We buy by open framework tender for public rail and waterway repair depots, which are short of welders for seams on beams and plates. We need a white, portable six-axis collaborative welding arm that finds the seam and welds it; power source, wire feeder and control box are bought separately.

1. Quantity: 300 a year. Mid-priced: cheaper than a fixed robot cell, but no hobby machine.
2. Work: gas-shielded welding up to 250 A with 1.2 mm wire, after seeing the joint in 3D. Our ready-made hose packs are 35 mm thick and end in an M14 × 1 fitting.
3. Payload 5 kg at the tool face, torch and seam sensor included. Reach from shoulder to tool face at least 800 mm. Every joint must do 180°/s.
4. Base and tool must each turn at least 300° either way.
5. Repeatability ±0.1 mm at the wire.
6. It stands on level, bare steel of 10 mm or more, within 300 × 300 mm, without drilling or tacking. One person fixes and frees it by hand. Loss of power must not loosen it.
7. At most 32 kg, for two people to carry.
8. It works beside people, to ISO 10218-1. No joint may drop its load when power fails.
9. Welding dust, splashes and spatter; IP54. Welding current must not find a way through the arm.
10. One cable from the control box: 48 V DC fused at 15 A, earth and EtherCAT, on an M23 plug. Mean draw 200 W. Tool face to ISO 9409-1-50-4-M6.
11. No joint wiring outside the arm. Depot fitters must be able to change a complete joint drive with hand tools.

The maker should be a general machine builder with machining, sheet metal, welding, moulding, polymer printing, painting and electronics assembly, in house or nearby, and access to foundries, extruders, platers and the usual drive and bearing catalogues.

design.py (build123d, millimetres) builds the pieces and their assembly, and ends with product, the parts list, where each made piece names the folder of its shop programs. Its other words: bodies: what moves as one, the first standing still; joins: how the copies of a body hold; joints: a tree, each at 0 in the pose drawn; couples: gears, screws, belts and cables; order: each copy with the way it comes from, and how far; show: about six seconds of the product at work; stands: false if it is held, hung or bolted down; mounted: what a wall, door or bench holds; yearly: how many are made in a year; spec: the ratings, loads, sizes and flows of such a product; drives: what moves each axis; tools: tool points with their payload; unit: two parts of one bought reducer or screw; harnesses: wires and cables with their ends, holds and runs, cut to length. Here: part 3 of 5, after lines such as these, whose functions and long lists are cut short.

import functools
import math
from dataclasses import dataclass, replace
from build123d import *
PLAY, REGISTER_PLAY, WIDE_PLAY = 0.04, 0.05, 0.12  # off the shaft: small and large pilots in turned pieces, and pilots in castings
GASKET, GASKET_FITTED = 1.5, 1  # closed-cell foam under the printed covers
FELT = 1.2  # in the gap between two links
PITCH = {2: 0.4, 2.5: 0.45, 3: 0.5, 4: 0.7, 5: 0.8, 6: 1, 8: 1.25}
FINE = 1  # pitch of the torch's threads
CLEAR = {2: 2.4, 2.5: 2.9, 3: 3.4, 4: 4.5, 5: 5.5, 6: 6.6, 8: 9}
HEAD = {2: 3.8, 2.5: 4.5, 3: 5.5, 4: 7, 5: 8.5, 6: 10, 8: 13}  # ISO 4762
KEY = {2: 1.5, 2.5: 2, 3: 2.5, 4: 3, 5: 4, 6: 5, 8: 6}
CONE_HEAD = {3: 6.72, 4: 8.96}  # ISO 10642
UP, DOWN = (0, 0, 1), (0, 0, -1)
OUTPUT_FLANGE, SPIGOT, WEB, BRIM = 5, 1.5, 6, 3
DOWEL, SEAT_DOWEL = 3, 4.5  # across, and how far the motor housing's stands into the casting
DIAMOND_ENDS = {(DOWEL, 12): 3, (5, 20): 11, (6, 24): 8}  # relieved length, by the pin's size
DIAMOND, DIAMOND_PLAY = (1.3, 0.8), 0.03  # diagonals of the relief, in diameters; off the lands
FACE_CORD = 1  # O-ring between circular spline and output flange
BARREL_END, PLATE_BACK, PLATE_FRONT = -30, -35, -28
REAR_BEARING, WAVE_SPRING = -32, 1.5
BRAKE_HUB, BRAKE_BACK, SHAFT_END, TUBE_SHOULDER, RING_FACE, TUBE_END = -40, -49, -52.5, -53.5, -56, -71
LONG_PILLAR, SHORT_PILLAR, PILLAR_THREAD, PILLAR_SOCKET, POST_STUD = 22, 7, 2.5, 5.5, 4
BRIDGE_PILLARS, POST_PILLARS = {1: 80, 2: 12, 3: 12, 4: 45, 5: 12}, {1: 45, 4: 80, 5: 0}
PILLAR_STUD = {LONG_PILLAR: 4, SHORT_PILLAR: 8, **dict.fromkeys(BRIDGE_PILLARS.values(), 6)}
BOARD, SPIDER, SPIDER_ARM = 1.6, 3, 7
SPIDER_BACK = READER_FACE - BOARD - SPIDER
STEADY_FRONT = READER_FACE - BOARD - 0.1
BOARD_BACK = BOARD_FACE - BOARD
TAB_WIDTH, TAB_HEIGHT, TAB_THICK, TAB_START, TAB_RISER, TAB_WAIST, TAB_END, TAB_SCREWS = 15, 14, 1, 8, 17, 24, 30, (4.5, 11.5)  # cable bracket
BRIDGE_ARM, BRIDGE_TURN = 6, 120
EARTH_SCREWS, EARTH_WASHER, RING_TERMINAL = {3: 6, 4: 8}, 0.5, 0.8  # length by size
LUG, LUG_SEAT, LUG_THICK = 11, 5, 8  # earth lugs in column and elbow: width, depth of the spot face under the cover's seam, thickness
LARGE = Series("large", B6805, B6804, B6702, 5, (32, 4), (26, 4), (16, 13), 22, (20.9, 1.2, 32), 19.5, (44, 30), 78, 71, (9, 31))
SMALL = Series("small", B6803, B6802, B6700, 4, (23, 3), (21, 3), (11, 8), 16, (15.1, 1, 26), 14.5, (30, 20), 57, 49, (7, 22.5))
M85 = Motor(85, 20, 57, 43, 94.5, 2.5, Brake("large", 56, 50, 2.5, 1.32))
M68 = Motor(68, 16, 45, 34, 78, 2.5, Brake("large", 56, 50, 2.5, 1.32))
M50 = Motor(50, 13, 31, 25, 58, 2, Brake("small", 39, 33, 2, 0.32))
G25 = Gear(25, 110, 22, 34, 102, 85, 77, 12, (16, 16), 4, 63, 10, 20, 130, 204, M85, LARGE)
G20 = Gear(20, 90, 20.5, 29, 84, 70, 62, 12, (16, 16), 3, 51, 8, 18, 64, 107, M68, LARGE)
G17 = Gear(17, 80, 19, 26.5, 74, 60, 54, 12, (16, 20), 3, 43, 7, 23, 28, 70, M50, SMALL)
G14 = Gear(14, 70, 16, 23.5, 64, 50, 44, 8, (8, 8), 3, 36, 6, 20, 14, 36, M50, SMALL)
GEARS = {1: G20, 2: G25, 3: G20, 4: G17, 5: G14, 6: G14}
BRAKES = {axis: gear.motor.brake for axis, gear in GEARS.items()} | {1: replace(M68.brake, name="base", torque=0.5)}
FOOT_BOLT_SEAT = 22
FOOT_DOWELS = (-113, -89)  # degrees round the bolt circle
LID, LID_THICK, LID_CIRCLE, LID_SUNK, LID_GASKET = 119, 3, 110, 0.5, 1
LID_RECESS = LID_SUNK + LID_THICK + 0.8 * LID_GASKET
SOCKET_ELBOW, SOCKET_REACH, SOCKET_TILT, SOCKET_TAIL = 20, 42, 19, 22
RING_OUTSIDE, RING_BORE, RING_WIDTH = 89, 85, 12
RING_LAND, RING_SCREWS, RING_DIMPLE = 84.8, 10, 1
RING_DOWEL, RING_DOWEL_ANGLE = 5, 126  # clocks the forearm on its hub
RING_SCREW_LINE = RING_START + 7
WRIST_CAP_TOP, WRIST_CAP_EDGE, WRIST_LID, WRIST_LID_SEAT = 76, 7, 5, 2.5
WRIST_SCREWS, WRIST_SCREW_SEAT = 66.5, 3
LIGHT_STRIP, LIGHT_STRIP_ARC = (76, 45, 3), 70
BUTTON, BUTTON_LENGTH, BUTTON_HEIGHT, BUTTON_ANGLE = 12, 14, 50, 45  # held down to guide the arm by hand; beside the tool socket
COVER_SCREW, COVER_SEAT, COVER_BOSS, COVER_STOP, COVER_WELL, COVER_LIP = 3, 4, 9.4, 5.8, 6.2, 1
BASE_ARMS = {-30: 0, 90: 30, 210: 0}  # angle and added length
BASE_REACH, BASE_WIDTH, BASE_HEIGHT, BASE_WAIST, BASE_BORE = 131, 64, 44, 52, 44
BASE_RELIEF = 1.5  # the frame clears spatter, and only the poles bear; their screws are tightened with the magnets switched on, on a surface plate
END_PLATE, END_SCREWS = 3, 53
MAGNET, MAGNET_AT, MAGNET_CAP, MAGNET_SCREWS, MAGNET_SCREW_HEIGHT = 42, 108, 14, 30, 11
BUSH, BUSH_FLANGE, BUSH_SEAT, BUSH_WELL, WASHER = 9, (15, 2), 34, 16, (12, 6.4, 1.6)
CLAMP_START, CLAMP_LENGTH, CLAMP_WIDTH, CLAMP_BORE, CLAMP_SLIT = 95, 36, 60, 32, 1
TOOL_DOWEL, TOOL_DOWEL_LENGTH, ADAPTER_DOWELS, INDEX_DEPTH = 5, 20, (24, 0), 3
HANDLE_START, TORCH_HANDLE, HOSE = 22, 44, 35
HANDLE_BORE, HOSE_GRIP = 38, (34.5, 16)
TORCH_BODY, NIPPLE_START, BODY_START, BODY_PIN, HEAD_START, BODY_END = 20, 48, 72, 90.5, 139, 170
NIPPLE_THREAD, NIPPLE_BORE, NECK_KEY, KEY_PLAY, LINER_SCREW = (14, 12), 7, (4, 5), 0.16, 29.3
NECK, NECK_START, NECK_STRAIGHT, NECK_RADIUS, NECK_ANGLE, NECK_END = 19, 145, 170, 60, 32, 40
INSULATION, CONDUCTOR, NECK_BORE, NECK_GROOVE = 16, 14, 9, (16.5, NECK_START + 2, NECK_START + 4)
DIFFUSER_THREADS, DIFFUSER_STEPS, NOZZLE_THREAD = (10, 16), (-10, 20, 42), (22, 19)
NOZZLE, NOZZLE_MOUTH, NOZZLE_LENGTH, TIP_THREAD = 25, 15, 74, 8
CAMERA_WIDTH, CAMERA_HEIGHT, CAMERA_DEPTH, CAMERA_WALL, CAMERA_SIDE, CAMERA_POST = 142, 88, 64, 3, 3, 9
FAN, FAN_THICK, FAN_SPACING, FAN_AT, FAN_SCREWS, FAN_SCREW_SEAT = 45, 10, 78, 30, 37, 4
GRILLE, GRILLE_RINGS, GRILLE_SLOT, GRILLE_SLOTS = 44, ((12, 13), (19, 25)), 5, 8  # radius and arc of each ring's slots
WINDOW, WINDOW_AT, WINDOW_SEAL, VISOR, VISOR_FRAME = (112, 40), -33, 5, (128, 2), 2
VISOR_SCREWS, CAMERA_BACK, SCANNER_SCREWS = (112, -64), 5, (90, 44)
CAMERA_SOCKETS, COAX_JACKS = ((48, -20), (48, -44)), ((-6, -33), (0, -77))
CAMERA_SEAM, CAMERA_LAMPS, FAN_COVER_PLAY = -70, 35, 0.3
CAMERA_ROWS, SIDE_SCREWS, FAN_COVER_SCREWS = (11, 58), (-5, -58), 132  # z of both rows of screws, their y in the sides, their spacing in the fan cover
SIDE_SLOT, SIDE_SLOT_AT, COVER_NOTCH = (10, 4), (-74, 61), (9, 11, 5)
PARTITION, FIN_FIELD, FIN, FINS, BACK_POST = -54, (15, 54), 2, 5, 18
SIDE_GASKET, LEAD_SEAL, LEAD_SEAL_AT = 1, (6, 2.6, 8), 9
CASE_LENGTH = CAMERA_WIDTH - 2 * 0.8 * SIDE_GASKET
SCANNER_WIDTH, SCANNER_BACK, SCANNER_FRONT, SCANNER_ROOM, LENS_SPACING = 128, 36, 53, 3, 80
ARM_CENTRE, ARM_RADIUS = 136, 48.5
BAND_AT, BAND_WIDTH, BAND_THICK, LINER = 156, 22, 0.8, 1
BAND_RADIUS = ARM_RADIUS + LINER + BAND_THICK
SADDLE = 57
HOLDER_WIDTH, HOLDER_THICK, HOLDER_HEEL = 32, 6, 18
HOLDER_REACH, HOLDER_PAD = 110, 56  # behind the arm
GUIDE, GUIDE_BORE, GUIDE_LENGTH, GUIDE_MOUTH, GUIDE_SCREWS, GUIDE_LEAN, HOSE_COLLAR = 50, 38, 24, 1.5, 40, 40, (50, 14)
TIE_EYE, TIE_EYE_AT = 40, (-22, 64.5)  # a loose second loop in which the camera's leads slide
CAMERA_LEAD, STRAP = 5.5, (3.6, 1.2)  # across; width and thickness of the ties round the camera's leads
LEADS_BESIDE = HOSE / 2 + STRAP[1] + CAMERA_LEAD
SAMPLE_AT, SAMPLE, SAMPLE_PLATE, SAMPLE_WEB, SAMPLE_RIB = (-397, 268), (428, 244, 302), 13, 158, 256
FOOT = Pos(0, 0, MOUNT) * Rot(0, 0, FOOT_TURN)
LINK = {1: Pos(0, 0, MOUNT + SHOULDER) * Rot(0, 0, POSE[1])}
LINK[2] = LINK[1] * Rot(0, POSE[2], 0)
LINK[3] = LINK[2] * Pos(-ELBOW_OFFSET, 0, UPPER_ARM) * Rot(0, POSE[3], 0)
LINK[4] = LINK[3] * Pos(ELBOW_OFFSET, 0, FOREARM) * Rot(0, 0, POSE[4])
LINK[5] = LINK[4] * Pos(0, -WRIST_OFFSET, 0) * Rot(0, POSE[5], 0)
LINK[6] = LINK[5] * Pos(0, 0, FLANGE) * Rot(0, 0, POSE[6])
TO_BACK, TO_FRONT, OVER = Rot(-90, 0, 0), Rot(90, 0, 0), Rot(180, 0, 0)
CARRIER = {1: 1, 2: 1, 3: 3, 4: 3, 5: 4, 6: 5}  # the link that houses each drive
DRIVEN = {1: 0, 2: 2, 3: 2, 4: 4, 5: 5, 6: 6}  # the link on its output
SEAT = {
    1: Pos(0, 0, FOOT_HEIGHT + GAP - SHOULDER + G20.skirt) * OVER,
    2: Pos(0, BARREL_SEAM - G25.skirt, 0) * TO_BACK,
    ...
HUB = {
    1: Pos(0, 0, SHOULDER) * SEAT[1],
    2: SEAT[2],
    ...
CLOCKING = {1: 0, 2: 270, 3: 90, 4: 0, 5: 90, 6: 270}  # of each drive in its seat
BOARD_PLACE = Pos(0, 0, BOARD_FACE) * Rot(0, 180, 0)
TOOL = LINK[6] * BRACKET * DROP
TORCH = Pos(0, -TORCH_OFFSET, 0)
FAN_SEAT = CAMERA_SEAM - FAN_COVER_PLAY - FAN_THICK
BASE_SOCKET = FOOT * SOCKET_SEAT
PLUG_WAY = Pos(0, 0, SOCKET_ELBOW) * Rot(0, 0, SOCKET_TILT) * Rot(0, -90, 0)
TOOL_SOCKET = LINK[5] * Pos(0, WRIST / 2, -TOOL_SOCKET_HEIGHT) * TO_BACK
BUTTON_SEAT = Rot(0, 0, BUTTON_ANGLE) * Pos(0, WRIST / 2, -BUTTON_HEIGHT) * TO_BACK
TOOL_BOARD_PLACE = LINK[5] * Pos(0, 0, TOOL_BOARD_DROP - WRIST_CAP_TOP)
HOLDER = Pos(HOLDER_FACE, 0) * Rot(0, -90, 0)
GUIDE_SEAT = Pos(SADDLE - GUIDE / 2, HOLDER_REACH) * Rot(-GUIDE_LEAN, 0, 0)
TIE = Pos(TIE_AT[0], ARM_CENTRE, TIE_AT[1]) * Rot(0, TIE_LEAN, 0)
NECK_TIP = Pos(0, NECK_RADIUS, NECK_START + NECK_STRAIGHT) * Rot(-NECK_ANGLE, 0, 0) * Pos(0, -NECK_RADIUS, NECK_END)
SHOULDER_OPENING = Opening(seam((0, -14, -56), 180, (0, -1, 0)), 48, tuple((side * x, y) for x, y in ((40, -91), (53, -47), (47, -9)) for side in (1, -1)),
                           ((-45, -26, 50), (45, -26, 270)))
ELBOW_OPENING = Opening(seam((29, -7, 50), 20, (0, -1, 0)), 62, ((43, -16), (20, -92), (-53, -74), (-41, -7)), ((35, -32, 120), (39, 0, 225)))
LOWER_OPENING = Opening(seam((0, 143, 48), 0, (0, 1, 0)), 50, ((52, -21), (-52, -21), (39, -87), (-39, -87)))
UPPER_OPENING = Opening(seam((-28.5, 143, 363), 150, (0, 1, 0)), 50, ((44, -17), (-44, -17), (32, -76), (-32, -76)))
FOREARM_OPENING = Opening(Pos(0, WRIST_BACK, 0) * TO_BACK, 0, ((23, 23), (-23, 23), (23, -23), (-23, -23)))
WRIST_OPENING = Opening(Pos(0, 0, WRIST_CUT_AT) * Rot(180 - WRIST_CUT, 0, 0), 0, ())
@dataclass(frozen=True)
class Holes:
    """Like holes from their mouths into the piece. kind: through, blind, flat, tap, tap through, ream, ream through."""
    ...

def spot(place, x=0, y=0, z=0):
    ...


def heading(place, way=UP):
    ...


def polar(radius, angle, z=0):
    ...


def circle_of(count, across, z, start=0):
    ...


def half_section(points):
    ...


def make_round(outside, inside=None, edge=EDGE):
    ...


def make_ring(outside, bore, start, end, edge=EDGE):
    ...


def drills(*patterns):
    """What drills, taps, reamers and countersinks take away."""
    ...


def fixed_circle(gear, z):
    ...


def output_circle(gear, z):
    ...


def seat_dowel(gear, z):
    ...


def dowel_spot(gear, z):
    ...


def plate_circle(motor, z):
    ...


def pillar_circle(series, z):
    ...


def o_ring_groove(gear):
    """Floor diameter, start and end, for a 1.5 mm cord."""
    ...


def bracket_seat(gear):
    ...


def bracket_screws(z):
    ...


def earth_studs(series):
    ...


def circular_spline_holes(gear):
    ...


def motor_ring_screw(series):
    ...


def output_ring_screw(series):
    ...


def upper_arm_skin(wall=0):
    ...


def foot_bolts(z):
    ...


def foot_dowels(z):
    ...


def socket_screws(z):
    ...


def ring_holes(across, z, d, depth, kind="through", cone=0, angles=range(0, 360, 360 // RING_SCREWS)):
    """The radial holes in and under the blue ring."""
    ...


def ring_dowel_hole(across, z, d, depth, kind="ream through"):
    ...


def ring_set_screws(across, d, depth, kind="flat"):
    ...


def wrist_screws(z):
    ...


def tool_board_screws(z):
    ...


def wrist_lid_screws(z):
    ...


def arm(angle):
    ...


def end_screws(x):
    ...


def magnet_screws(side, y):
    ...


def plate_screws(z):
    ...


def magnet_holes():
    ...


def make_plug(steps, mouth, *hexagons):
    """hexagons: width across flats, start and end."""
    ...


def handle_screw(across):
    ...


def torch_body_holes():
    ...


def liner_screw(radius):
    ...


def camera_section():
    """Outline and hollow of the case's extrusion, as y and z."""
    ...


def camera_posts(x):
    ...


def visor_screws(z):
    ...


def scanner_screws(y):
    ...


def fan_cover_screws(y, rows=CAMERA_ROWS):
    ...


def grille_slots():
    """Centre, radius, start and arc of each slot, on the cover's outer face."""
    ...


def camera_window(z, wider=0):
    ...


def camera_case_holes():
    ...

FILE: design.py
def camera_case_pockets():
    """Outline and depth of the pockets that lighten it beside the fins"""
    width = FAN_COVER_SCREWS / 2 - 16
    return [*((on_camera_seam(side * (LEAD_SEAL[0] + width / 2), FIN_FIELD[0] / 2, width, FIN_FIELD[0] - 2 * FIN), PARTITION - CAMERA_WALL - CAMERA_SEAM) for side in (1, -1)),
            (on_camera_seam(0, (FIN_FIELD[1] + CAMERA_DEPTH) / 2, VISOR_SCREWS[0] - 8, 6, 2.8), 10)]


def make_camera_case():
    outline, room = camera_section()
    with BuildPart() as part:
        with BuildSketch(Plane.YZ):
            Polygon(*outline, align=None)
            Polygon(*room, align=None, mode=Mode.SUBTRACT)
        extrude(amount=CASE_LENGTH / 2, both=True)
        extrude(camera_window(CAMERA_DEPTH), -CAMERA_WALL, mode=Mode.SUBTRACT)
        extrude(camera_window(CAMERA_DEPTH, WINDOW_SEAL), -GASKET_FITTED, mode=Mode.SUBTRACT)
        for pocket, depth in camera_case_pockets():
            extrude(pocket, -depth, mode=Mode.SUBTRACT)
        add(drills(*camera_case_holes()), mode=Mode.SUBTRACT)
    return part.part


def make_window_gasket():
    with BuildPart() as part:
        extrude(camera_window(0, WINDOW_SEAL - 0.3), GASKET)
        extrude(camera_window(0, 0.3), GASKET, mode=Mode.SUBTRACT)
    return part.part


def make_side_gasket():
    with BuildPart() as part:
        with BuildSketch():
            RectangleRounded(-CAMERA_SEAM, CAMERA_DEPTH, 1.5, align=(Align.MAX, Align.MIN))
            Polygon(*camera_section()[1], align=None, mode=Mode.SUBTRACT)
            with Locations(*(p[1:] for p in camera_posts(0))):
                Circle(CLEAR[3] / 2, mode=Mode.SUBTRACT)
        extrude(amount=SIDE_GASKET)
    return part.part


def make_lead_seal():
    across, bore, length = LEAD_SEAL
    return make_ring(across + 0.8, bore, -length, 0)


def on_camera_seam(x, z, width, height, radius=3.5):
    with BuildSketch(Plane.XZ.offset(-CAMERA_SEAM)) as sketch:
        with Locations((x, z)):
            RectangleRounded(width, height, radius)
    return sketch.sketch


def fan_cover_outline():
    height = CAMERA_DEPTH - FAN_COVER_PLAY
    return on_camera_seam(0, height / 2, CAMERA_WIDTH - 2 * FAN_COVER_PLAY, height, 1)


def fan_cover_pockets():
    """Outline and depth of each pocket in its inner face."""
    deep, between = CAMERA_HEIGHT + CAMERA_SEAM - CAMERA_WALL, FAN_SPACING - FAN - 1
    spans = ((between + 7, CAMERA_WALL, FIN_FIELD[0] - 1), (between - 2 * CAMERA_WALL, FIN_FIELD[0] + 2, CAMERA_DEPTH - CAMERA_WALL))
    return [*((on_camera_seam(side * FAN_SPACING / 2, FAN_AT, FAN + 1, FAN + 1), CAMERA_SEAM - FAN_SEAT) for side in (1, -1)),
            *((on_camera_seam(0, (start + end) / 2, width, end - start), deep) for width, start, end in spans)]


def fan_cover_notches():
    width, height, _ = COVER_NOTCH
    return [Pos(0, -CAMERA_HEIGHT - CAMERA_SEAM) * on_camera_seam(side * CAMERA_WIDTH / 2, CAMERA_DEPTH, 2 * width, 2 * height) for side in (1, -1)]


def fan_screws(y):
    return [(side * (FAN_SPACING + k * FAN_SCREWS) / 2, y, FAN_AT - k * FAN_SCREWS / 2) for side in (1, -1) for k in (1, -1)]


def fan_cover_holes():
    thick, notch = CAMERA_HEIGHT + CAMERA_SEAM, COVER_NOTCH[2]
    return [Holes(fan_screws(FAN_SEAT), (0, -1, 0), 2.3, 6.2, "flat"), Holes(fan_cover_screws(-CAMERA_HEIGHT, CAMERA_ROWS[:1]), (0, 1, 0), CLEAR[3], thick, cone=CONE_HEAD[3]),
            Holes(fan_cover_screws(notch - CAMERA_HEIGHT, CAMERA_ROWS[1:]), (0, 1, 0), CLEAR[3], thick - notch), Holes([(*COAX_JACKS[1], 0)], UP, 6.5, CAMERA_WALL)]


def fan_throats():
    with BuildSketch(Plane.XZ.offset(-FAN_SEAT)) as sketch:
        with Locations(*((side * FAN_SPACING / 2, FAN_AT) for side in (1, -1))):
            Circle(GRILLE / 2)
    return sketch.sketch


def make_fan_cover():
    with BuildPart() as part:
        extrude(fan_cover_outline(), CAMERA_HEIGHT + CAMERA_SEAM)
        for outline, depth in fan_cover_pockets():
            extrude(outline, depth, mode=Mode.SUBTRACT)
        extrude(fan_throats(), CAMERA_HEIGHT + FAN_SEAT - CAMERA_WALL, mode=Mode.SUBTRACT)
        for notch in fan_cover_notches():
            extrude(notch, -COVER_NOTCH[2], mode=Mode.SUBTRACT)
        with BuildSketch(Plane.XZ.offset(CAMERA_HEIGHT)):
            for centre, radius, start, arc in grille_slots():
                SlotArc(Edge.make_circle(radius, Plane((*centre, 0)), start, start + arc), GRILLE_SLOT)
        extrude(amount=-CAMERA_WALL, mode=Mode.SUBTRACT)
        add(drills(*fan_cover_holes()), mode=Mode.SUBTRACT)
    return part.part


def camera_side_holes(side):
    return Holes([(side * y, z, CAMERA_SIDE) for _, y, z in camera_posts(0)], DOWN, CLEAR[3], CAMERA_SIDE, cone=CONE_HEAD[3])


def make_camera_side():
    with BuildPart() as part:
        with BuildSketch():
            RectangleRounded(CAMERA_HEIGHT, CAMERA_DEPTH + VISOR[1] + VISOR_FRAME, 1.5, align=(Align.MAX, Align.MIN))
            with Locations(SIDE_SLOT_AT):
                SlotOverall(*SIDE_SLOT, rotation=90, mode=Mode.SUBTRACT)
        extrude(amount=CAMERA_SIDE)
        add(drills(camera_side_holes(1)), mode=Mode.SUBTRACT)
    return part.part


def make_camera_far_side():
    with BuildPart() as part:
        mirror(make_camera_side(), Plane.YZ)
    return part.part


def visor_sheet(width, thick):
    with BuildPart() as part:
        with BuildSketch():
            RectangleRounded(width, CAMERA_HEIGHT, 1.5, align=(Align.CENTER, Align.MAX))
        extrude(amount=thick)
        add(drills(Holes(visor_screws(0), UP, CLEAR[3], thick)), mode=Mode.SUBTRACT)
    return part.part


def make_spatter_window():
    return visor_sheet(*VISOR)


def make_window_frame():
    with BuildPart() as part:
        add(visor_sheet(CAMERA_WIDTH - 1, VISOR_FRAME))
        extrude(camera_window(0), VISOR_FRAME, mode=Mode.SUBTRACT)
    return part.part


def scanner_holes():
    return Holes(scanner_screws(-CAMERA_BACK), (0, -1, 0), 4, 8, "tap")


def make_scanner():
    """It lies on the case's back wall alone, on heat-conducting paste, and stands clear of the others."""
    with BuildPart() as part:
        with Locations((0, -CAMERA_BACK, SCANNER_FRONT)):
            Box(SCANNER_WIDTH, -PARTITION - CAMERA_BACK - SCANNER_ROOM, SCANNER_FRONT - SCANNER_BACK, align=(Align.CENTER, Align.MAX, Align.MAX))
        add([Pos(x * LENS_SPACING / 2, WINDOW_AT) * make_round([SCANNER_FRONT - 1, 26, SCANNER_FRONT + 7]) for x in (-1, 0, 1)])
        add(drills(scanner_holes()), mode=Mode.SUBTRACT)
    return part.part


def make_fan():
    corners = [(x * FAN_SCREWS / 2, y * FAN_SCREWS / 2, FAN_THICK) for x in (1, -1) for y in (1, -1)]
    with BuildPart() as part:
        with BuildSketch():
            RectangleRounded(FAN, FAN, 3)
            Circle(FAN / 2 - 1.5, mode=Mode.SUBTRACT)
            Circle(10)
            with PolarLocations(15.5, 7):
                Rectangle(13.5, 1.2, rotation=25)
        extrude(amount=FAN_THICK)
        add(drills(Holes(corners, DOWN, CLEAR[3], FAN_THICK), Holes(corners, DOWN, 6, FAN_THICK - FAN_SCREW_SEAT, "flat")), mode=Mode.SUBTRACT)
    return part.part


def make_camera_socket():
    return make_round([-12, 12, -3, 18, 0, 12, CAMERA_WALL + 4])


def make_camera_plug():
    return make_round([-50, 9, -42, 14, -17], edge=0.8)


def make_camera_plug_nut():
    return make_plug([-17, 16, -3], Holes([(0, 0, -3)], DOWN, 12, 10, "flat"), (14.5, -17, -10))


def make_light_pipe():
    return make_round([-1, 4, 0, 3.1, CAMERA_WALL + 2])


def make_coax_jack():
    return make_round([-9, 6.3, -2, 9, 0, 6, CAMERA_WALL + 4])


def make_tool_socket():
    return make_round([-10, 8, 1, 11, 3, 9, 8])


def make_guide_button():
    return make_round([-BUTTON_LENGTH, BUTTON, 1, BUTTON + 2, 2.5, 9, 4])


# ================================================================ hose fittings
def make_band_liner():
    return make_ring(2 * (ARM_RADIUS + LINER), 2 * ARM_RADIUS, -BAND_WIDTH / 2, BAND_WIDTH / 2, 0)


def make_arm_band():
    return make_ring(2 * BAND_RADIUS, 2 * (ARM_RADIUS + LINER), -BAND_WIDTH / 2, BAND_WIDTH / 2, 0)


def make_band_latch():
    loops = [Vector(polar(BAND_RADIUS + 4, angle)) for angle in (237, 264)]
    bolt = Plane(loops[1], z_dir=loops[0] - loops[1]).location
    with BuildPart() as part:
        with BuildSketch():
            with Locations(*loops):
                Circle(4.5)
        extrude(amount=BAND_WIDTH / 2, both=True)
        for radius, end, width in ((BAND_RADIUS + 1.2, 312, BAND_WIDTH - 4), (BAND_RADIUS + 3, 298, 6)):
            with BuildSketch():
                SlotArc(Edge.make_circle(radius, Plane.XY, 266, end), 3.4)
            extrude(amount=width / 2, both=True)
        add(bolt * make_round([0, 5, 31, 8.5, 36, 5, 44]))
        Hole(BAND_RADIUS)
    return part.part


def make_band_saddle():
    with BuildPart() as part:
        Box(SADDLE, 36, BAND_WIDTH, align=(Align.MIN, Align.CENTER, Align.CENTER))
        Hole(BAND_RADIUS)
        add(drills(saddle_holes()), mode=Mode.SUBTRACT)
    return part.part


def saddle_holes():
    return Holes([(SADDLE, y, 0) for y in (11, -11)], (-1, 0, 0), 4, 8.6, "tap through")


def guide_screws(back=0):
    return [(GUIDE / 2 + back, side * GUIDE_SCREWS / 2, 0) for side in (1, -1)]


def holder_holes():
    seats = ((Pos(HOLDER_THICK, 0), saddle_holes().mouths), (GUIDE_SEAT, guide_screws(HOLDER_THICK)))
    return [Holes(mouths, (-1, 0, 0), CLEAR[4], HOLDER_THICK, cone=CONE_HEAD[4]).at(HOLDER.inverse() * place) for place, mouths in seats]


def holder_outline():
    with BuildSketch() as sketch:
        with Locations((0, -HOLDER_HEEL)):
            Rectangle(HOLDER_WIDTH, HOLDER_HEEL + HOLDER_REACH, align=(Align.CENTER, Align.MIN))
        with Locations((0, HOLDER_REACH)):
            Circle(HOLDER_PAD / 2)
        heel, neck = sketch.vertices().group_by(Axis.Y)[:2]
        fillet(heel + neck, 2)
    return sketch.sketch


def make_hose_holder():
    with BuildPart() as part:
        extrude(holder_outline(), HOLDER_THICK)
        add(drills(*holder_holes()), mode=Mode.SUBTRACT)
    return part.part

def guide_outline():
    with BuildSketch() as sketch:
        Circle(GUIDE / 2)
        Rectangle(GUIDE / 2, GUIDE, align=(Align.MIN, Align.CENTER))
        fillet(sketch.vertices().group_by(Axis.X)[-1], 1)
    return sketch.sketch


def guide_holes():
    return Holes(guide_screws(), (-1, 0, 0), 4, 11.5, "tap")


def make_hose_guide():
    with BuildPart() as part:
        extrude(guide_outline(), GUIDE_LENGTH / 2, both=True)
        Hole(GUIDE_BORE / 2)
        chamfer(part.edges(Select.LAST).filter_by(GeomType.CIRCLE), GUIDE_MOUTH)
        add(drills(guide_holes()), mode=Mode.SUBTRACT)
    return part.part


def make_hose_collar():
    return make_ring(HOSE_COLLAR[0], HOSE_GRIP[0], GUIDE_LENGTH / 2, GUIDE_LENGTH / 2 + HOSE_COLLAR[1], 1)


def make_arm_tie():
    with BuildPart() as part:
        girth = section(TIE.inverse() * upper_arm_skin(), Plane.XY, mode=Mode.PRIVATE).face().outer_wire()
        points = [girth @ (k / 24) for k in range(24)]
        with BuildSketch():
            for grow, mode in ((1.3, Mode.ADD), (0.15, Mode.SUBTRACT)):
                add(Face(Wire([Edge.make_spline([p + p.normalized() * grow for p in points], periodic=True)])), mode=mode)
                with Locations(TIE_EYE_AT):
                    Circle(TIE_EYE / 2 + grow, mode=mode)
            head = max(points, key=lambda p: p.X - 0.7 * p.Y)
            with PolarLocations(head.length + 2.5, 1, math.degrees(math.atan2(head.Y, head.X))):
                Rectangle(4, 5)
        extrude(amount=1.5, both=True)
    return part.part


def make_tie(*loops):
    """A cable tie in one loop or a figure of eight: x and diameter of each loop."""
    width, thick = STRAP
    with BuildPart() as part:
        with BuildSketch():
            for grow, mode in ((thick, Mode.ADD), (0, Mode.SUBTRACT)):
                for x, d in loops:
                    with Locations((x, 0)):
                        Circle(d / 2 + grow, mode=mode)
            with Locations((-loops[0][1] / 2 - 2.5, 0)):
                Rectangle(4, 6)
        extrude(amount=width / 2, both=True)
    return part.part


def make_hose_tie():
    return make_tie((0, HOSE), (LEADS_BESIDE, 2 * CAMERA_LEAD))


def make_lead_tie():
    return make_tie((0, 2 * CAMERA_LEAD))


def make_steel_sample():
    length, depth, height = SAMPLE
    standing = (Align.CENTER, Align.CENTER, Align.MIN)
    with BuildPart() as part:
        with GridLocations(length - SAMPLE_PLATE, 0, 2, 1):
            Box(SAMPLE_PLATE, depth, height, align=standing)
        with Locations((0, 0, SAMPLE_WEB - SAMPLE_PLATE)):
            Box(length - SAMPLE_PLATE, depth, SAMPLE_PLATE, align=standing)
            Box(length - SAMPLE_PLATE, SAMPLE_PLATE, SAMPLE_RIB - SAMPLE_WEB + SAMPLE_PLATE, align=standing)
    return part.part


# ================================================================ standard parts
def make_screw(standard, d, length):
    r, tip = d / 2, 0.12 * d
    head = {"ISO4762": lambda: [(r, 0), (HEAD[d] / 2, 0), (HEAD[d] / 2, 0.9 * d), (0.45 * HEAD[d], d), (0, d)],
            "ISO10642": lambda: [(r, r - CONE_HEAD[d] / 2), (CONE_HEAD[d] / 2, 0), (0, 0)],
            "ISO4026": lambda: [(r, 0), (0, 0)],
            "TAPPING": lambda: [(r, 0), (0.9 * d, 0), (0.9 * d, 0.5 * d), (0.6 * d, 0.7 * d), (0, 0.7 * d)]}[standard]()
    with BuildPart() as part:
        revolve(half_section([(0, -length), (r - tip, -length), (r, tip - length), *head]), Axis.Z)
        with BuildSketch(Plane.XY.offset(head[-1][1])):
            RegularPolygon((KEY[d] if standard == "ISO4762" else 0.55 * d) / 2, 6, major_radius=False)
        extrude(amount=-0.5 * d, mode=Mode.SUBTRACT)
    return part.part


def make_earth_screw(d):
    with BuildPart() as part:
        add(Pos(0, 0, EARTH_WASHER) * make_screw("ISO4762", d, EARTH_SCREWS[d]))
        add(make_round([0, 2 * d, EARTH_WASHER], edge=0))
    return part.part


def make_dowel(d, length):
    return make_round([0, d, length])


def make_diamond_pin(d, length):
    along, across = (size * d / 2 for size in DIAMOND)
    with BuildPart() as part:
        add(make_dowel(d, length))
        with BuildSketch(Plane.XY.offset(length)) as lands:
            Circle((d - DIAMOND_PLAY) / 2)
            Polygon((along, 0), (0, across), (-along, 0), (0, -across), mode=Mode.INTERSECT)
        split(bisect_by=Plane.XY.offset(length - DIAMOND_ENDS[d, length]), keep=Keep.BOTTOM)
        extrude(lands.sketch, -DIAMOND_ENDS[d, length])
    return part.part


def make_pull_dowel():
    with BuildPart() as part:
        add(make_dowel(RING_DOWEL, 12))
        add(drills(Holes([(0, 0, 12)], DOWN, 3, 5, "tap")), mode=Mode.SUBTRACT)
    return part.part


def make_washer():
    return make_ring(*WASHER[:2], 0, WASHER[2], 0)


def make_nut(d, flats, height):
    with BuildPart() as part:
        with BuildSketch():
            RegularPolygon(flats / 2, 6, major_radius=False)
            Circle(d / 2, mode=Mode.SUBTRACT)
        extrude(amount=height)
    return part.part


# ================================================================ the list of pieces
WHITE, BLUE, BLACK, SILVER = "#f1ede6 paint", "#0b62b8 paint", "#1d1d1f paint", "aluminium"
CAST, BAR, HARD_BAR = "aluminium A356", "aluminium 6061-T6", "aluminium 7075-T6"
PIECES, PLACES, BODIES, JOINS = {}, {}, {"base": []}, []


def made(name, material, finish, **more):
    PIECES[name] = {"folder": name.lower().replace(" ", "_"), "material": material, "finish": finish, **more}


def bought(name, what, material, finish, grams, *tapped, **more):
    threads = [{"male": False, "d": holes.d, "pitch": PITCH[holes.d], "from": p, "to": tuple(Vector(p) + Vector(holes.way) * holes.depth)} for holes in tapped for p in holes.mouths]
    PIECES[name] = {"bought": what, "material": material, "finish": finish, "grams": grams, **({"threads": threads} if threads else {}), **more}


def thread(male, d, start, end, pitch=None):
    return {"male": male, "d": d, "pitch": pitch or PITCH[d], "from": [0, 0, start], "to": [0, 0, end]}


made("Base frame", BAR, SILVER)
made("End plate", "stainless steel 304", "stainless steel")
made("Base insulator", "phenolic laminate", "#3b2a1e plastic")
made("Base plate", "steel C45", "zinc steel")
made("Foot", CAST, BLUE)
made("Foot lid", "aluminium 5052-H32", SILVER)
made("Foot gasket", "silicone", "light grey rubber")
for name in ("Column", "Upper arm", "Elbow housing", "Forearm", "Wrist housing"):
    made(name, CAST, WHITE)
for name, finish in (("Shoulder cap", BLUE), ("Lower arm cover", WHITE), ("Upper arm cover", WHITE), ("Elbow cover", WHITE), ("Forearm cap", WHITE), ("Wrist cap", BLUE)):
    made(name, "PA12", finish)
    made(name.rpartition(" ")[0] + " gasket", "foam", "light grey rubber")
made("Wrist lid", "PA12", BLUE)
made("Wrist lid gasket", "foam", "light grey rubber")
for name in ("Cable bracket", "Cable post"):
    made(name, "stainless steel 304", "stainless steel")
made("Forearm hub", HARD_BAR, SILVER)
made("Forearm ring", BAR, BLUE)
made("Light ring", "acrylic", "white plastic")
made("Light strip", "acrylic", "#bfeaff plastic")
made("Tool board", "FR4", "green plastic")
made("Tool flange", HARD_BAR, SILVER)
for name in ("Tool adapter", "Torch bracket", "Torch clamp", "Clamp cap", "Camera plate"):
    made(name, BAR, SILVER)
made("Torch handle", "acetal (POM)", "black plastic")
made("Torch insulator", "phenolic laminate", "black plastic")
made("Torch body", "brass C360", "brass")
made("Gas diffuser", "brass C360", "brass")
made("Gas nozzle", "copper", "nickel")
made("Camera case", "aluminium 6063-T6", BLACK)
made("Camera side", "aluminium 5052-H32", BLACK)
made("Camera far side", "aluminium 5052-H32", BLACK)
made("Fan cover", "PA12", BLACK)
made("Side gasket", "silicone", "black rubber")
made("Window gasket", "foam", "black rubber")
made("Window frame", "aluminium 5052-H32", BLACK)
made("Spatter window", "PC", "clear")
made("Hose holder", "aluminium 5052-H32", BLACK)
made("Hose guide", "acetal (POM)", "black plastic")

STEEL = "bearing steel 100Cr6"
for gear, grams in ((G25, (170, 370, 430, 200, 140)), (G20, (110, 220, 280, 110, 90)), (G17, (85, 170, 190, 75, 50)), (G14, (65, 140, 120, 50, 35))):
    size, unit = gear.size, f"strain wave reducer SHG-{gear.size}-100-2SO with sealed crossed roller bearing and a {DOWEL} mm locating hole"
    made(f"Motor housing {size}", BAR, SILVER)
    made(f"Rotor shaft {size}", "alloy steel 42CrMo4", "steel")
    made(f"Output flange {size}", HARD_BAR, SILVER)
    made(f"Wire tube {size}", BAR, SILVER)
    for name, mass in zip(("Flexspline", "Roller outer ring", "Roller inner ring", "Circular spline", "Wave generator"), grams):
        bought(f"{name} {size}", unit, STEEL, "steel", mass, *circular_spline_holes(gear)[:name == "Circular spline"])
    PIECES[f"Gear O-ring {size}"] = {"bought": f"ORING {o_ring_groove(gear)[0]:g}x1.5"}
    PIECES[f"Flange O-ring {size}"] = {"bought": f"ORING {gear.cup + 1}x{FACE_CORD}"}
    bought(f"Gap seal {size}", f"greased felt sealing ring {gear.outside + 2.5}x{gear.outside + 6.5}x{FELT}", "felt", "dark grey felt", 1)
for motor, rating, grams in ((M85, "560 W, 1.72 Nm", (450, 170, 175, 25)), (M68, "280 W, 0.86 Nm", (210, 85, 175, 25)), (M50, "125 W, 0.38 Nm", (120, 29, 85, 12))):
    unit = f"frameless servo motor {motor.outside} x {motor.stack}, 48 V {rating} at 3100 rpm"
    made(f"Bearing plate {motor.outside}", BAR, SILVER)
    bought(f"Stator {motor.outside}", unit, "copper", "copper", grams[0])
    bought(f"Rotor {motor.outside}", unit, "steel C45", "blackened steel", grams[1])
    for brake in dict.fromkeys(BRAKES[axis] for axis in GEARS if GEARS[axis].motor is motor):
        unit = f"spring-applied brake {brake.outside} x 14, {brake.torque} Nm, 48 V 7 W"
        bought(f"Brake {brake.name}", unit, "steel C45", "zinc steel", grams[2])
        bought(f"Brake disc {brake.name}", unit, "steel C45", "blackened steel", grams[3])
for series, grams in ((LARGE, (22, 9, 14, 1.7)), (SMALL, (10, 4, 8, 0.9))):
    size, steady, encoder = series.name, series.steady, f"dual absolute magnetic encoder {series.board} mm, 20 bit, SPI, 3.3 V"
    made(f"Drive board {size}", "FR4", "green plastic")
    made(f"Tube spider {size}", "aluminium 5052-H32", SILVER)
    made(f"Cable bridge {size}", "stainless steel 304", "stainless steel")
    bought(f"Motor encoder ring {size}", encoder, "stainless steel 430", "blackened steel", grams[0], motor_ring_screw(series))
    bought(f"Output encoder ring {size}", encoder, "stainless steel 430", "blackened steel", grams[1], output_ring_screw(series))
    bought(f"Encoder reader {size}", encoder, "FR4", "blue plastic", grams[2])
    bought(f"Shaft seal {size}", f"lip seal G {series.front.bore}x{series.seal[0]}x{series.seal[1]} NBR", "rubber NBR", "black rubber", 2)
    bought(f"Nose seal {size}", f"lip seal G {series.rear.bore}x{series.nose_seal[0]}x{series.nose_seal[1]} NBR", "rubber NBR", "black rubber", 1.5)
    bought(f"Circlip {size}", f"circlip DIN 471 {series.cam_seat} x {series.clip[1]}", "spring steel", "blackened steel", 1, flexible=True)
    bought(f"Wave spring {size}", f"bearing preload wave washer {series.rear.outside}", "spring steel", "blackened steel", 1)
    for ring in ("inner", "outer"):
        bought(f"Bearing {steady.name} {ring}", f"ball bearing {steady.name}-ZZ {steady.bore} x {steady.outside} x {steady.width}", STEEL, "steel", grams[3])
        for bearing in (series.front, series.rear):
            PIECES[f"Bearing {bearing.name} {ring}"] = {"bought": f"BEARING {bearing.name}"}
PILLAR_NAMES = {LONG_PILLAR: "Long pillar", SHORT_PILLAR: "Short pillar", **{length: f"Bridge pillar {length}" for length in BRIDGE_PILLARS.values()}}
for name, length, stud in [*((name, length, PILLAR_STUD[length]) for length, name in PILLAR_NAMES.items()),
                           *((f"Post pillar {length}", length, POST_STUD) for length in POST_PILLARS.values() if length)]:
    bought(name, f"hexagon spacer M2.5 x {length}, male and female", "brass C360", "brass", round(length / 7, 1),
           threads=[thread(True, PILLAR_THREAD, 0, -stud), thread(False, PILLAR_THREAD, length, length - PILLAR_SOCKET)])
for d, length in EARTH_SCREWS.items():
    bought(f"Earth screw M{d}", f"socket screw M{d} x {length} with captive serrated washer, DIN 6900-4", "bolt steel 23MnB4", "zinc steel", round(d**3 / 35, 1),
           threads=[thread(True, d, 0, EARTH_WASHER - length)])

SWITCHED = "switchable permanent magnet 42 x 42, 1800 N, with T-handle and detent"
bought("Magnet", SWITCHED, "steel C45", "zinc steel", 470, *magnet_holes())
bought("Magnet cap", SWITCHED, "PA6-GF30", "#d9b513 plastic", 25)
bought("Magnet handle", SWITCHED, "steel C45", "black plastic", 135)
bought("Insulating bush", "flanged insulating bush for M6, glass-filled phenolic", "bakelite", "black plastic", 1.2)
PIECES["Washer M6"] = {"bought": "ISO7089 M6"}
for (d, length), grams in zip(DIAMOND_ENDS, (0.6, 2.5, 4.7)):
    bought(f"Diamond pin {d}x{length}", f"hardened locating pin {d} x {length} with one diamond end, shank ground to m6", STEEL, "steel", grams)
bought("Pull dowel", f"dowel with pulling thread ISO 8735 {RING_DOWEL} x 12", STEEL, "steel", 1.6)
bought("Base socket", "M23 hybrid flange socket, angled and rotatable, 8 pins, 28 A", "zinc", "nickel", 95,
       threads=[{"male": True, "d": 23, "pitch": 1, "from": spot(PLUG_WAY, 0, 0, SOCKET_REACH - 12), "to": spot(PLUG_WAY, 0, 0, SOCKET_REACH)}])
bought("Base plug", "M23 hybrid cable plug, 8 pins, 28 A", "zinc", "nickel", 120, threads=[thread(False, 23, -10, 0, 1)])
SWAN_NECK = f"insulated swan neck with index key, {NECK_ANGLE} degrees, for a 250 A gas-cooled robot torch"
bought("Neck conductor", SWAN_NECK, "copper", "copper", 230,
       threads=[{**thread(False, DIFFUSER_THREADS[0], 0, 0, FINE), "from": spot(NECK_TIP, 0, 0, -2), "to": spot(NECK_TIP, 0, 0, DIFFUSER_STEPS[0] - 2)}])
bought("Neck insulation", SWAN_NECK, "PTFE", "white plastic", 23)
bought("Neck jacket", SWAN_NECK, "stainless steel 304", "chrome", 145)
PIECES["Neck O-ring"] = {"bought": f"ORING {NECK_GROOVE[0]}x1.5"}
bought("Neck boot", f"insulating boot {CLAMP_BORE} to {NECK}", "silicone", "black rubber", 6)
bought("Nozzle insulator", "nozzle insulator M16 x 1 to M22 x 1, glass-filled phenolic", "bakelite", "black plastic", 8,
       threads=[thread(False, DIFFUSER_THREADS[1], 2, DIFFUSER_STEPS[1], FINE), thread(True, NOZZLE_THREAD[0], 4, DIFFUSER_STEPS[1] + 1.5, FINE)])
bought("Contact tip", "contact tip M6 for 1.2 mm wire", "copper", "copper", 12, threads=[thread(True, 6, DIFFUSER_STEPS[2], DIFFUSER_STEPS[2] - TIP_THREAD)])
bought("Wire liner", "coiled steel wire liner 4 x 1.6", "spring steel", "steel", 25, flexible=True)
bought("Hose nipple", "crimped end fitting M14 x 1 of a ready-made 250 A hose pack", "brass C360", "brass", 55,
       threads=[thread(True, NIPPLE_THREAD[0], BODY_START, BODY_START + NIPPLE_THREAD[1], FINE)])
bought("Hose grip", f"strain relief bush {HANDLE_BORE} x {HOSE_GRIP[1]} for a {HOSE} mm hose pack", "rubber EPDM", "black rubber", 4)
bought("Hose collar", f"protector ring {HOSE_COLLAR[0]} x {HOSE_COLLAR[1]} for a {HOSE} mm hose pack", "rubber EPDM", "black rubber", 16)
bought("Scanner", "conduction-cooled structured light 3D scanner module: projector, two imagers and processor, 24 V 20 W", BAR, "dark grey paint", 280, scanner_holes())
bought("Fan", f"fan {FAN} x {FAN_THICK}, IP55, 24 V 1 W", "PBT-GF30", "black plastic", 17)  # one blows in and the other out, along the case's fins
bought("Lead seal", f"silicone sealing plug {LEAD_SEAL[0]} x {LEAD_SEAL[2]} for six wires", "silicone", "black rubber", 0.3)
bought("Camera socket", "M12 panel socket", "brass C360", "nickel", 12, threads=[thread(True, 12, -3, -12, 1), thread(True, 12, 0, CAMERA_WALL + 4, 1)])
bought("Camera plug", "M12 moulded cable plug", "PA6", "black plastic", 8)
bought("Camera plug nut", "M12 moulded cable plug", "brass C360", "nickel", 10, threads=[thread(False, 12, -3, -13, 1)])
bought("Light pipe", "press-in light pipe 3 mm", "PC", "#9fdc5a plastic", 0.1)  # over the scanner's lamps for power and link
bought("Coax jack", "SMA bulkhead jack", "brass C360", "gold", 4, threads=[thread(True, 6, 0, CAMERA_WALL + 4, 0.5)])
bought("Tool socket", "M8 panel socket, 6 pins", "brass C360", "nickel", 6, threads=[thread(True, 8, 1, -10, 0.5)])
bought("Guide button", "sealed push button M12 x 1, normally open, with leads", "brass C360", "nickel", 8, threads=[thread(True, BUTTON, 1, -BUTTON_LENGTH, 1)])
for d, pitch in ((6, 0.5), (8, 0.5), (12, 1)):
    bought(f"Socket nut M{d}", f"panel nut M{d} x {pitch}", "brass C360", "nickel", 1.5 if d == 12 else 0.5, threads=[thread(False, d, 0, 3 if d == 12 else 2, pitch)])
bought("Arm band", "clamp band 22 x 0.8", "stainless steel 304", "stainless steel", 44, flexible=True)
bought("Band latch", "quick-release T-bolt latch for clamp band", "stainless steel 304", "stainless steel", 50)
bought("Band saddle", "threaded saddle for clamp band", "stainless steel 304", "stainless steel", 45, saddle_holes())
bought("Band liner", "self-adhesive rubber strip 22 x 1", "rubber EPDM", "black rubber", 8)
bought("Arm tie", "cable tie 500 x 3", "PA6", "white plastic", 2, flexible=True)
bought("Hose tie", "cable tie 200 x 3.6", "PA6", "white plastic", 1, flexible=True)
bought("Lead tie", "cable tie 100 x 3.6", "PA6", "white plastic", 0.4, flexible=True)
bought("Steel sample", "welded beam sample", "mild steel S235", "blackened steel", 29000, prop=True)


# ================================================================ places, joins and order
LINK_NAMES = ("base", "column", "upper arm", "elbow", "forearm", "wrist", "tool")
AXIS_NAMES = {1: "base turn", 2: "shoulder", 3: "elbow bend", 4: "forearm roll", 5: "wrist pitch", 6: "tool roll"}
SCREW_NAMES = {"ISO4762": "Screw M", "ISO10642": "Countersunk screw M", "ISO4026": "Set screw M", "TAPPING": "Tapping screw "}
LINK[0] = FOOT
DRIVE = {axis: LINK[CARRIER[axis]] * SEAT[axis] * Rot(0, 0, CLOCKING[axis]) for axis in GEARS}
REAR = {axis: DRIVE[axis] * Pos(0, 0, gear.motor.shift) for axis, gear in GEARS.items()}  # of what lies behind the motor
OUTPUT = {axis: LINK[DRIVEN[axis]] * HUB[axis] for axis in GEARS}
CABLE_BRACKETS = {axis: OUTPUT[axis] * bracket_seat(GEARS[axis]) for axis in BRIDGE_PILLARS}
BRIDGES = {axis: REAR[axis] * Pos(0, 0, BOARD_BACK - length - TAB_THICK) * Rot(0, 0, BRIDGE_TURN) for axis, length in BRIDGE_PILLARS.items()}
POSTS = {axis: CABLE_BRACKETS[axis] * Pos(0, 0, length) for axis, length in POST_PILLARS.items()}
# Where the earth wire comes to each link and leaves it: frame, the two studs, and their size
EARTH = {**{DRIVEN[axis]: (CABLE_BRACKETS[axis], earth_studs(GEARS[axis].series), 3) for axis in (1, 2, 4, 5)},
         **{link: (LINK[link] * opening.place * Pos(0, 0, -LUG_SEAT), opening.lugs, 4) for link, opening in ((1, SHOULDER_OPENING), (3, ELBOW_OPENING))}}
HOUSINGS = {1: "Column-1", 3: "Elbow housing-1", 4: "Forearm-1", 5: "Wrist housing-1"}
DRIVE_PARTS = {axis: {} for axis in GEARS}


def put(piece, body, *places):
    """Places copies of a piece on a body, and gives their names."""
    before = len(PLACES.setdefault(piece, []))
    PLACES[piece] += places
    names = [f"{piece}-{before + k + 1}" for k in range(len(places))]
    BODIES.setdefault(body, []).extend(names)
    return names


def join(how, first, second):
    JOINS.extend([a, b, how] for a in first for b in second)


def step(names, frame, way, travel):
    return {"put": names, "from": heading(frame, way), "travel": travel}


def group(name, steps, frame, way, travel):
    return [{"group": name, "steps": steps}, step(["@" + name], frame, way, travel)]


def screwed(body, frame, heads, way, d, length, standard="ISO4762"):
    """Screws with their heads at these points, driven that way; in metal they are set with medium thread locker."""
    piece = f"{SCREW_NAMES[standard]}{d}x{length}"
    PIECES[piece] = {"bought": f"{standard} {'M' * (standard != 'TAPPING')}{d}x{length}", "finish": "zinc steel"}
    return step(put(piece, body, *Holes(heads, way, d, length).at(frame).places()), frame, tuple(-v for v in way), length + 4)


def pinned(body, d, length, *places):
    PIECES[f"Dowel {d}x{length}"] = {"bought": f"ISO2338 {d}x{length}"}
    return put(f"Dowel {d}x{length}", body, *places)


def earthed(link, *which):
    """Each ring terminal has a screw of its own in bare metal, driven once its harness is laid."""
    frame, studs, d = EARTH[link]
    return step(put(f"Earth screw M{d}", LINK_NAMES[link], *(frame * Pos(*studs[k][:2], RING_TERMINAL) for k in which or (0, 1))), frame, UP, 12)


def fit_drive(axis):
    """Builds one drive on the bench and screws it into its casting."""
    gear, frame, parts = GEARS[axis], DRIVE[axis], DRIVE_PARTS[axis]
    series, motor, shift, back = gear.series, gear.motor, gear.motor.shift, REAR[axis]
    fixed, rotor, output = LINK_NAMES[CARRIER[axis]], f"rotor {axis}", LINK_NAMES[DRIVEN[axis]]

    def part(name, size, body, z=0, turn=Location()):
        parts[name] = put(f"{name} {size}", body, (OUTPUT[axis] if body == output else frame) * Pos(0, 0, z) * turn)
        return parts[name]

    def bearing(which, z, body, seat):
        rings = [put(f"Bearing {which.name} {ring}", on, frame * Pos(0, 0, z))[0] for ring, on in (("inner", body), ("outer", fixed))]
        join("press", rings[:1], seat)
        return rings

    def pillars(length, z, first=0):
        return from_rear(put(PILLAR_NAMES[length], fixed, *(back * Pos(*p) * OVER for p in pillar_circle(series, z)[first:])), 12)

    def set_screw(body, hole, length):
        return {**screwed(body, OUTPUT[axis] * Pos(0, 0, shift) if body == output else back, hole.mouths, hole.way, hole.d, length, "ISO4026"), "travel": 15}

    from_rear = lambda names, travel=60: step(names, frame, DOWN, travel)
    from_front = lambda names, travel=60: step(names, frame, UP, travel)
    housing, shaft, flange = part("Motor housing", gear.size, fixed), part("Rotor shaft", gear.size, rotor), part("Output flange", gear.size, output)
    tube = part("Wire tube", gear.size, output)
    front, rear = bearing(series.front, 0, rotor, shaft), bearing(series.rear, REAR_BEARING + shift, rotor, shaft)
    fixed_dowel = pinned(fixed, DOWEL, 8, frame * Pos(*seat_dowel(gear, -SEAT_DOWEL)[0]))
    dowel = put("Diamond pin 3x12", output, OUTPUT[axis] * Pos(*dowel_spot(gear, gear.face + 9)[0]) * OVER)
    reducer = (part("Flexspline", gear.size, fixed) + part("Roller outer ring", gear.size, fixed) + part("Roller inner ring", gear.size, output)
               + part("Circular spline", gear.size, output) + part("Wave generator", gear.size, rotor))
    steps = [
        {"put": housing},
        from_front(fixed_dowel, 20),
        from_rear(part("Stator", motor.outside, fixed)),
        *group(f"shaft {axis}", [{"put": shaft}, from_rear(part("Rotor", motor.outside, rotor)), from_front(front), from_rear(rear)], frame, DOWN, 90),
        from_rear(part("Wave spring", series.name, fixed, shift)),
        from_rear(part("Bearing plate", motor.outside, fixed, shift)),
        screwed(fixed, back, plate_circle(motor, PLATE_BACK), UP, motor.screw, 10),
        from_rear(part("Brake", BRAKES[axis].name, fixed, shift) + part("Brake disc", BRAKES[axis].name, rotor, shift)),
        screwed(fixed, back, circle_of(3, motor.brake.circle, BRAKE_BACK + 2.5), UP, motor.brake.screw, 16),
        from_front(part("Shaft seal", series.name, fixed, series.front.width + 1.5)),
        from_front(part("Gear O-ring", gear.size, fixed, sum(o_ring_groove(gear)[1:]) / 2)),
        from_front(reducer),
        from_front(part("Circlip", series.name, rotor, gear.cam_top), 20),
        from_front(part("Flange O-ring", gear.size, output, gear.face - 0.4 * FACE_CORD), 20),
        *group(f"output {axis}", [{"put": flange}, from_rear(part("Nose seal", series.name, output, gear.nose, OVER), 20), from_rear(tube, 30), from_front(dowel, 20)], frame, UP, 130),
        from_rear(part("Motor encoder ring", series.name, rotor, shift), 30),
        set_screw(rotor, motor_ring_screw(series), 4),
        from_rear(part("Output encoder ring", series.name, output, shift), 30),
        set_screw(output, output_ring_screw(series), 2),
        from_rear(bearing(series.steady, STEADY_FRONT - series.steady.width + shift, output, tube), 20),
        pillars(LONG_PILLAR, PLATE_BACK),
        from_rear(part("Encoder reader", series.name, fixed, shift), 30),
        from_rear(part("Tube spider", series.name, fixed, SPIDER_BACK + shift), 20),
        pillars(SHORT_PILLAR, SPIDER_BACK),
        from_rear(parts.setdefault("Drive board", put(f"Drive board {series.name}", fixed, back * BOARD_PLACE)), 20),
        screwed(fixed, back, pillar_circle(series, BOARD_BACK)[:1 if axis in BRIDGES else 3], UP, PILLAR_THREAD, 6),
    ]
    parts["board screws"] = steps[-1]["put"]
    if axis in BRIDGES:
        length, parts["Cable bridge"] = BRIDGE_PILLARS[axis], put(f"Cable bridge {series.name}", fixed, BRIDGES[axis])
        steps += [pillars(length, BOARD_BACK, 1), from_rear(parts["Cable bridge"], 30), screwed(fixed, BRIDGES[axis], pillar_circle(series, 0)[:2], UP, PILLAR_THREAD, 5)]
    join("glue", parts["Stator"] + front[1:], housing)
    join("glue", parts["Rotor"], shaft)
    join("snap", parts["Circlip"], shaft)
    join("press", parts["Wave generator"] + parts["Brake disc"], shaft)  # with the shaft's other end on the anvil, so that its bearings take no force
    join("glue", flange, tube)
    join("press", parts["Shaft seal"] + fixed_dowel, housing)
    join("press", parts["Nose seal"] + dowel, flange)
    length = 35 if series is LARGE else 30
    steps = [*group(f"drive {axis}", steps, frame, UP, 110), screwed(fixed, frame, fixed_circle(gear, gear.ring_top), DOWN, gear.screw, length)]
    parts["seated"] = steps[-1]["put"]
    steps.append(from_front(part("Gap seal", gear.size, fixed), 50))
    join("glue", parts["Gap seal"], [HOUSINGS[CARRIER[axis]]])
    return steps


def fit_link(axis, piece, place):
    """Screws a link to the output of its drive."""
    gear, body = GEARS[axis], LINK_NAMES[DRIVEN[axis]]
    screws = screwed(body, OUTPUT[axis], output_circle(gear, gear.web + WEB), DOWN, gear.screw, 20 if gear.screw == 4 else 16)
    steps = [step(put(piece, body, place), OUTPUT[axis], UP, 50), screws] if piece else [screws]
    if axis in CABLE_BRACKETS:
        seat, length = POSTS.get(axis, CABLE_BRACKETS[axis]), POST_PILLARS.get(axis)
        if length:
            steps.append(step(put(f"Post pillar {length}", body, *(CABLE_BRACKETS[axis] * Pos(*p) for p in bracket_screws(0))), seat, UP, 12))
        DRIVE_PARTS[axis]["Cable bracket"] = put("Cable post" if axis in POSTS else "Cable bracket", body, seat)
        steps += [step(DRIVE_PARTS[axis]["Cable bracket"], seat, UP, 80), screwed(body, seat, bracket_screws(TAB_THICK), DOWN, 2.5, 5)]
    DRIVE_PARTS[axis]["linked"] = steps[-1]["put"]
    return steps


def fit_cover(name, link, opening):
    body, frame = LINK_NAMES[link], LINK[link] * opening.place
    return [step(put(name.rpartition(" ")[0] + " gasket", body, frame), frame, UP, 60), step(put(name, body, LINK[link]), frame, UP, 60),
            {**screwed(body, frame, [(x, y, COVER_SEAT) for x, y in opening.screws], DOWN, COVER_SCREW, 10), "travel": 50}]


def build_base():
    floor, steps = Location(), [{"put": put("Base frame", "base", Location())}]
    for k, angle in enumerate(BASE_ARMS):
        frame = arm(angle)
        magnet = put("Magnet", "base", frame) + put("Magnet cap", "base", frame) + put("Magnet handle", f"handle {k + 1}", frame * Pos(MAGNET_AT, 0))
        steps += [step(magnet, floor, UP, 60), *(screwed("base", frame, magnet_screws(side, BASE_WIDTH / 2), (0, -side, 0), 4, 16) for side in (1, -1)),
                  step(put("End plate", "base", frame * Pos(BASE_REACH, 0, (BASE_RELIEF + BASE_HEIGHT) / 2) * Plane.YZ.location), frame, (1, 0, 0), 20),
                  screwed("base", frame, end_screws(BASE_REACH + END_PLATE), (-1, 0, 0), 3, 10, "ISO10642")]
    plate, (first, second) = put("Base plate", "base", floor), (FOOT * Pos(*p) for p in foot_dowels(-16))
    dowels = pinned("base", 6, 24, first) + put("Diamond pin 6x24", "base", second * Rot(0, 0, sum(FOOT_DOWELS) / 2))
    join("press", dowels, plate)
    heads = plate_screws(BUSH_SEAT - BUSH_FLANGE[1] - WASHER[2])
    return [*steps, step(put("Base insulator", "base", floor), floor, UP, 70), step(plate, floor, UP, 70),
            step(put("Insulating bush", "base", *(Pos(*p) for p in plate_screws(BUSH_SEAT))), floor, DOWN, 50), step(put("Washer M6", "base", *(Pos(*p) for p in heads)), floor, DOWN, 40),
            {**screwed("base", floor, heads, UP, 6, 25), "travel": 60}, step(dowels, floor, UP, 30)]


def build_shoulder():
    steps = [{"put": put("Column", "column", LINK[1])}, *fit_drive(1), *fit_link(1, "Foot", FOOT),
             step(put("Base socket", "base", BASE_SOCKET), BASE_SOCKET, UP, 40),
             screwed("base", BASE_SOCKET, socket_screws(3), DOWN, 3, 8), earthed(0), earthed(1, 0),
             step(put("Foot gasket", "base", FOOT * Pos(0, 0, LID_RECESS - LID_GASKET)), FOOT, DOWN, 20),
             step(put("Foot lid", "base", FOOT * Pos(0, 0, LID_SUNK)), FOOT, DOWN, 20), screwed("base", FOOT, circle_of(4, LID_CIRCLE, LID_SUNK), UP, 3, 8, "ISO10642")]
    bolts = [{"put": screwed("base", FOOT, [head], DOWN, 8, 30)["put"], "path": [(0, 0, 70), heading(FOOT, (*head[:2], 0))]} for head in foot_bolts(FOOT_BOLT_SEAT)]
    return [*group("shoulder module", steps, FOOT, UP, 60), *bolts, *fit_drive(2)]


def build_arm():
    steps = [*fit_link(2, "Upper arm", LINK[2]),
             *group("elbow module", [{"put": put("Elbow housing", "elbow", LINK[3])}, *fit_drive(4), *fit_drive(3)], DRIVE[3], DOWN, 50), *fit_link(3, None, None),
             earthed(1, 1), earthed(2), earthed(3), *fit_link(4, "Forearm hub", OUTPUT[4]), earthed(4),
             *group("forearm tube", [{"put": put("Forearm", "forearm", LINK[4])}, step(put("Forearm ring", "forearm", LINK[4]), LINK[4], DOWN, 20)], LINK[4], UP, 120)]
    hole = ring_dowel_hole(RING_LAND, RING_SCREW_LINE, RING_DOWEL, 12.2)
    place, ring_waits = LINK[4] * hole.places(hole.depth)[0], {"aside": {"Forearm ring-1": heading(LINK[4], (0, 0, 2 * RING_WIDTH))}}
    steps.append(step(put("Pull dowel", "forearm", place), place, UP, 20) | ring_waits)
    join("press", steps[-1]["put"], ["Forearm hub-1"])
    steps += [screwed("forearm", LINK[4], holes.mouths, holes.way, 3, 12, "ISO10642") | ring_waits for holes in ring_holes(RING_LAND - 0.4, RING_SCREW_LINE, 3, 12)]
    steps += [screwed("forearm", LINK[4], holes.mouths, holes.way, 3, 3, "ISO4026") for holes in ring_set_screws(RING_LAND + 2 * (3 - RING_DIMPLE), 3, 3)]
    return [*steps, *fit_drive(5), *fit_link(5, "Wrist housing", LINK[5]), earthed(5), *fit_drive(6), *fit_link(6, "Tool flange", OUTPUT[6])]

def close_covers():
    frame, button = LINK[5], LINK[5] * BUTTON_SEAT
    cap, ring, socket = put("Wrist cap", "wrist", frame), put("Light ring", "wrist", frame * Pos(0, 0, -WRIST_CAP_TOP)), put("Tool socket", "wrist", TOOL_SOCKET)
    deck = frame * Pos(0, 0, WRIST_LID - WRIST_CAP_TOP)
    lid, strip = put("Wrist lid", "wrist", frame), put("Light strip", "wrist", deck * Pos(0, 0, -LIGHT_STRIP[2]))
    join("glue", ring + strip, lid)
    inside = [{"put": cap}, step(socket, TOOL_SOCKET, UP, 25), step(put("Socket nut M8", "wrist", TOOL_SOCKET * Pos(0, 0, -9)), TOOL_SOCKET, DOWN, 6),
              step(put("Guide button", "wrist", button), button, UP, 25),
              {"put": put("Socket nut M12", "wrist", button * Pos(0, 0, -10)), "path": [heading(button, (0, 0, -8)), heading(frame, (0, 0, 100))]}]
    inside[1:1] = [step(put("Tool board", "wrist", TOOL_BOARD_PLACE), frame, UP, 125),
                   screwed("wrist", TOOL_BOARD_PLACE, tool_board_screws(BOARD), DOWN, 2.2, 6.5, "TAPPING")]
    return [*fit_cover("Shoulder cap", 1, SHOULDER_OPENING), *fit_cover("Lower arm cover", 2, LOWER_OPENING), *fit_cover("Upper arm cover", 2, UPPER_OPENING),
            *fit_cover("Elbow cover", 3, ELBOW_OPENING), *fit_cover("Forearm cap", 4, FOREARM_OPENING),
            step(put("Wrist gasket", "wrist", frame * WRIST_OPENING.place), frame, DOWN, 100), *group("cap with board", inside, frame, DOWN, 100),
            {**screwed("wrist", frame, wrist_screws(WRIST_SCREW_SEAT - 14), UP, 2.5, 20), "travel": 90},
            step(put("Wrist lid gasket", "wrist", deck * Pos(0, 0, GASKET_FITTED - GASKET)), frame, DOWN, 10),
            *group("lid with lights", [{"put": lid}, step(ring, frame, DOWN, 10), step(strip, frame, UP, 10)], frame, DOWN, 20),
            screwed("wrist", frame, wrist_lid_screws(WRIST_LID_SEAT - WRIST_CAP_TOP), UP, 2.2, 9.5, "TAPPING")]


def build_torch():
    torch = TOOL * TORCH
    tip = torch * NECK_TIP
    tool = lambda piece, place=torch: put(piece, "tool", place)
    body, insulator, handle, grip, boot = map(tool, ("Torch body", "Torch insulator", "Torch handle", "Hose grip", "Neck boot"))
    neck = [tool(f"Neck {layer}")[0] for layer in ("conductor", "insulation", "jacket")]
    pin_hole, neck_screws = torch_body_holes()
    pin, liner = pinned("tool", DOWEL, 8, torch * pin_hole.places(INDEX_DEPTH)[0]), liner_screw(5)
    join("glue", insulator, body)  # with an epoxy for 200 degrees
    join("press", pin, body)
    join("press", grip, handle)
    join("press", boot, body)  # stretched on, and rolled back to reach the set screws
    return [{"put": body}, step(insulator, torch, DOWN, 75), step(pin, torch, (0, 1, 0), 20), step(tool("Hose nipple"), torch, DOWN, 20),
            step(handle, torch, DOWN, 60), screwed("tool", torch, handle_screw(TORCH_HANDLE - 0.4), (0, 1, 0), 3, 8, "ISO10642"), step(grip, torch, DOWN, 20),
            *group("neck", [{"put": neck}, step(tool("Neck O-ring", torch * Pos(0, 0, sum(NECK_GROOVE[1:]) / 2)), torch, DOWN, 8), step(boot, torch, DOWN, 40)], torch, UP, 45),
            screwed("tool", torch * Pos(0, (NECK - PLAY - CLAMP_BORE) / 2 + 6), neck_screws.mouths, neck_screws.way, 5, 6, "ISO4026"), step(tool("Gas diffuser", tip), tip, UP, 20),
            {"put": tool("Wire liner"), "in_place": "threaded"}, screwed("tool", tip, liner.mouths, liner.way, 3, 3, "ISO4026"),
            step(tool("Contact tip", tip), tip, UP, 15), step(tool("Nozzle insulator", tip), tip, UP, 80), step(tool("Gas nozzle", tip), tip, UP, 80)]
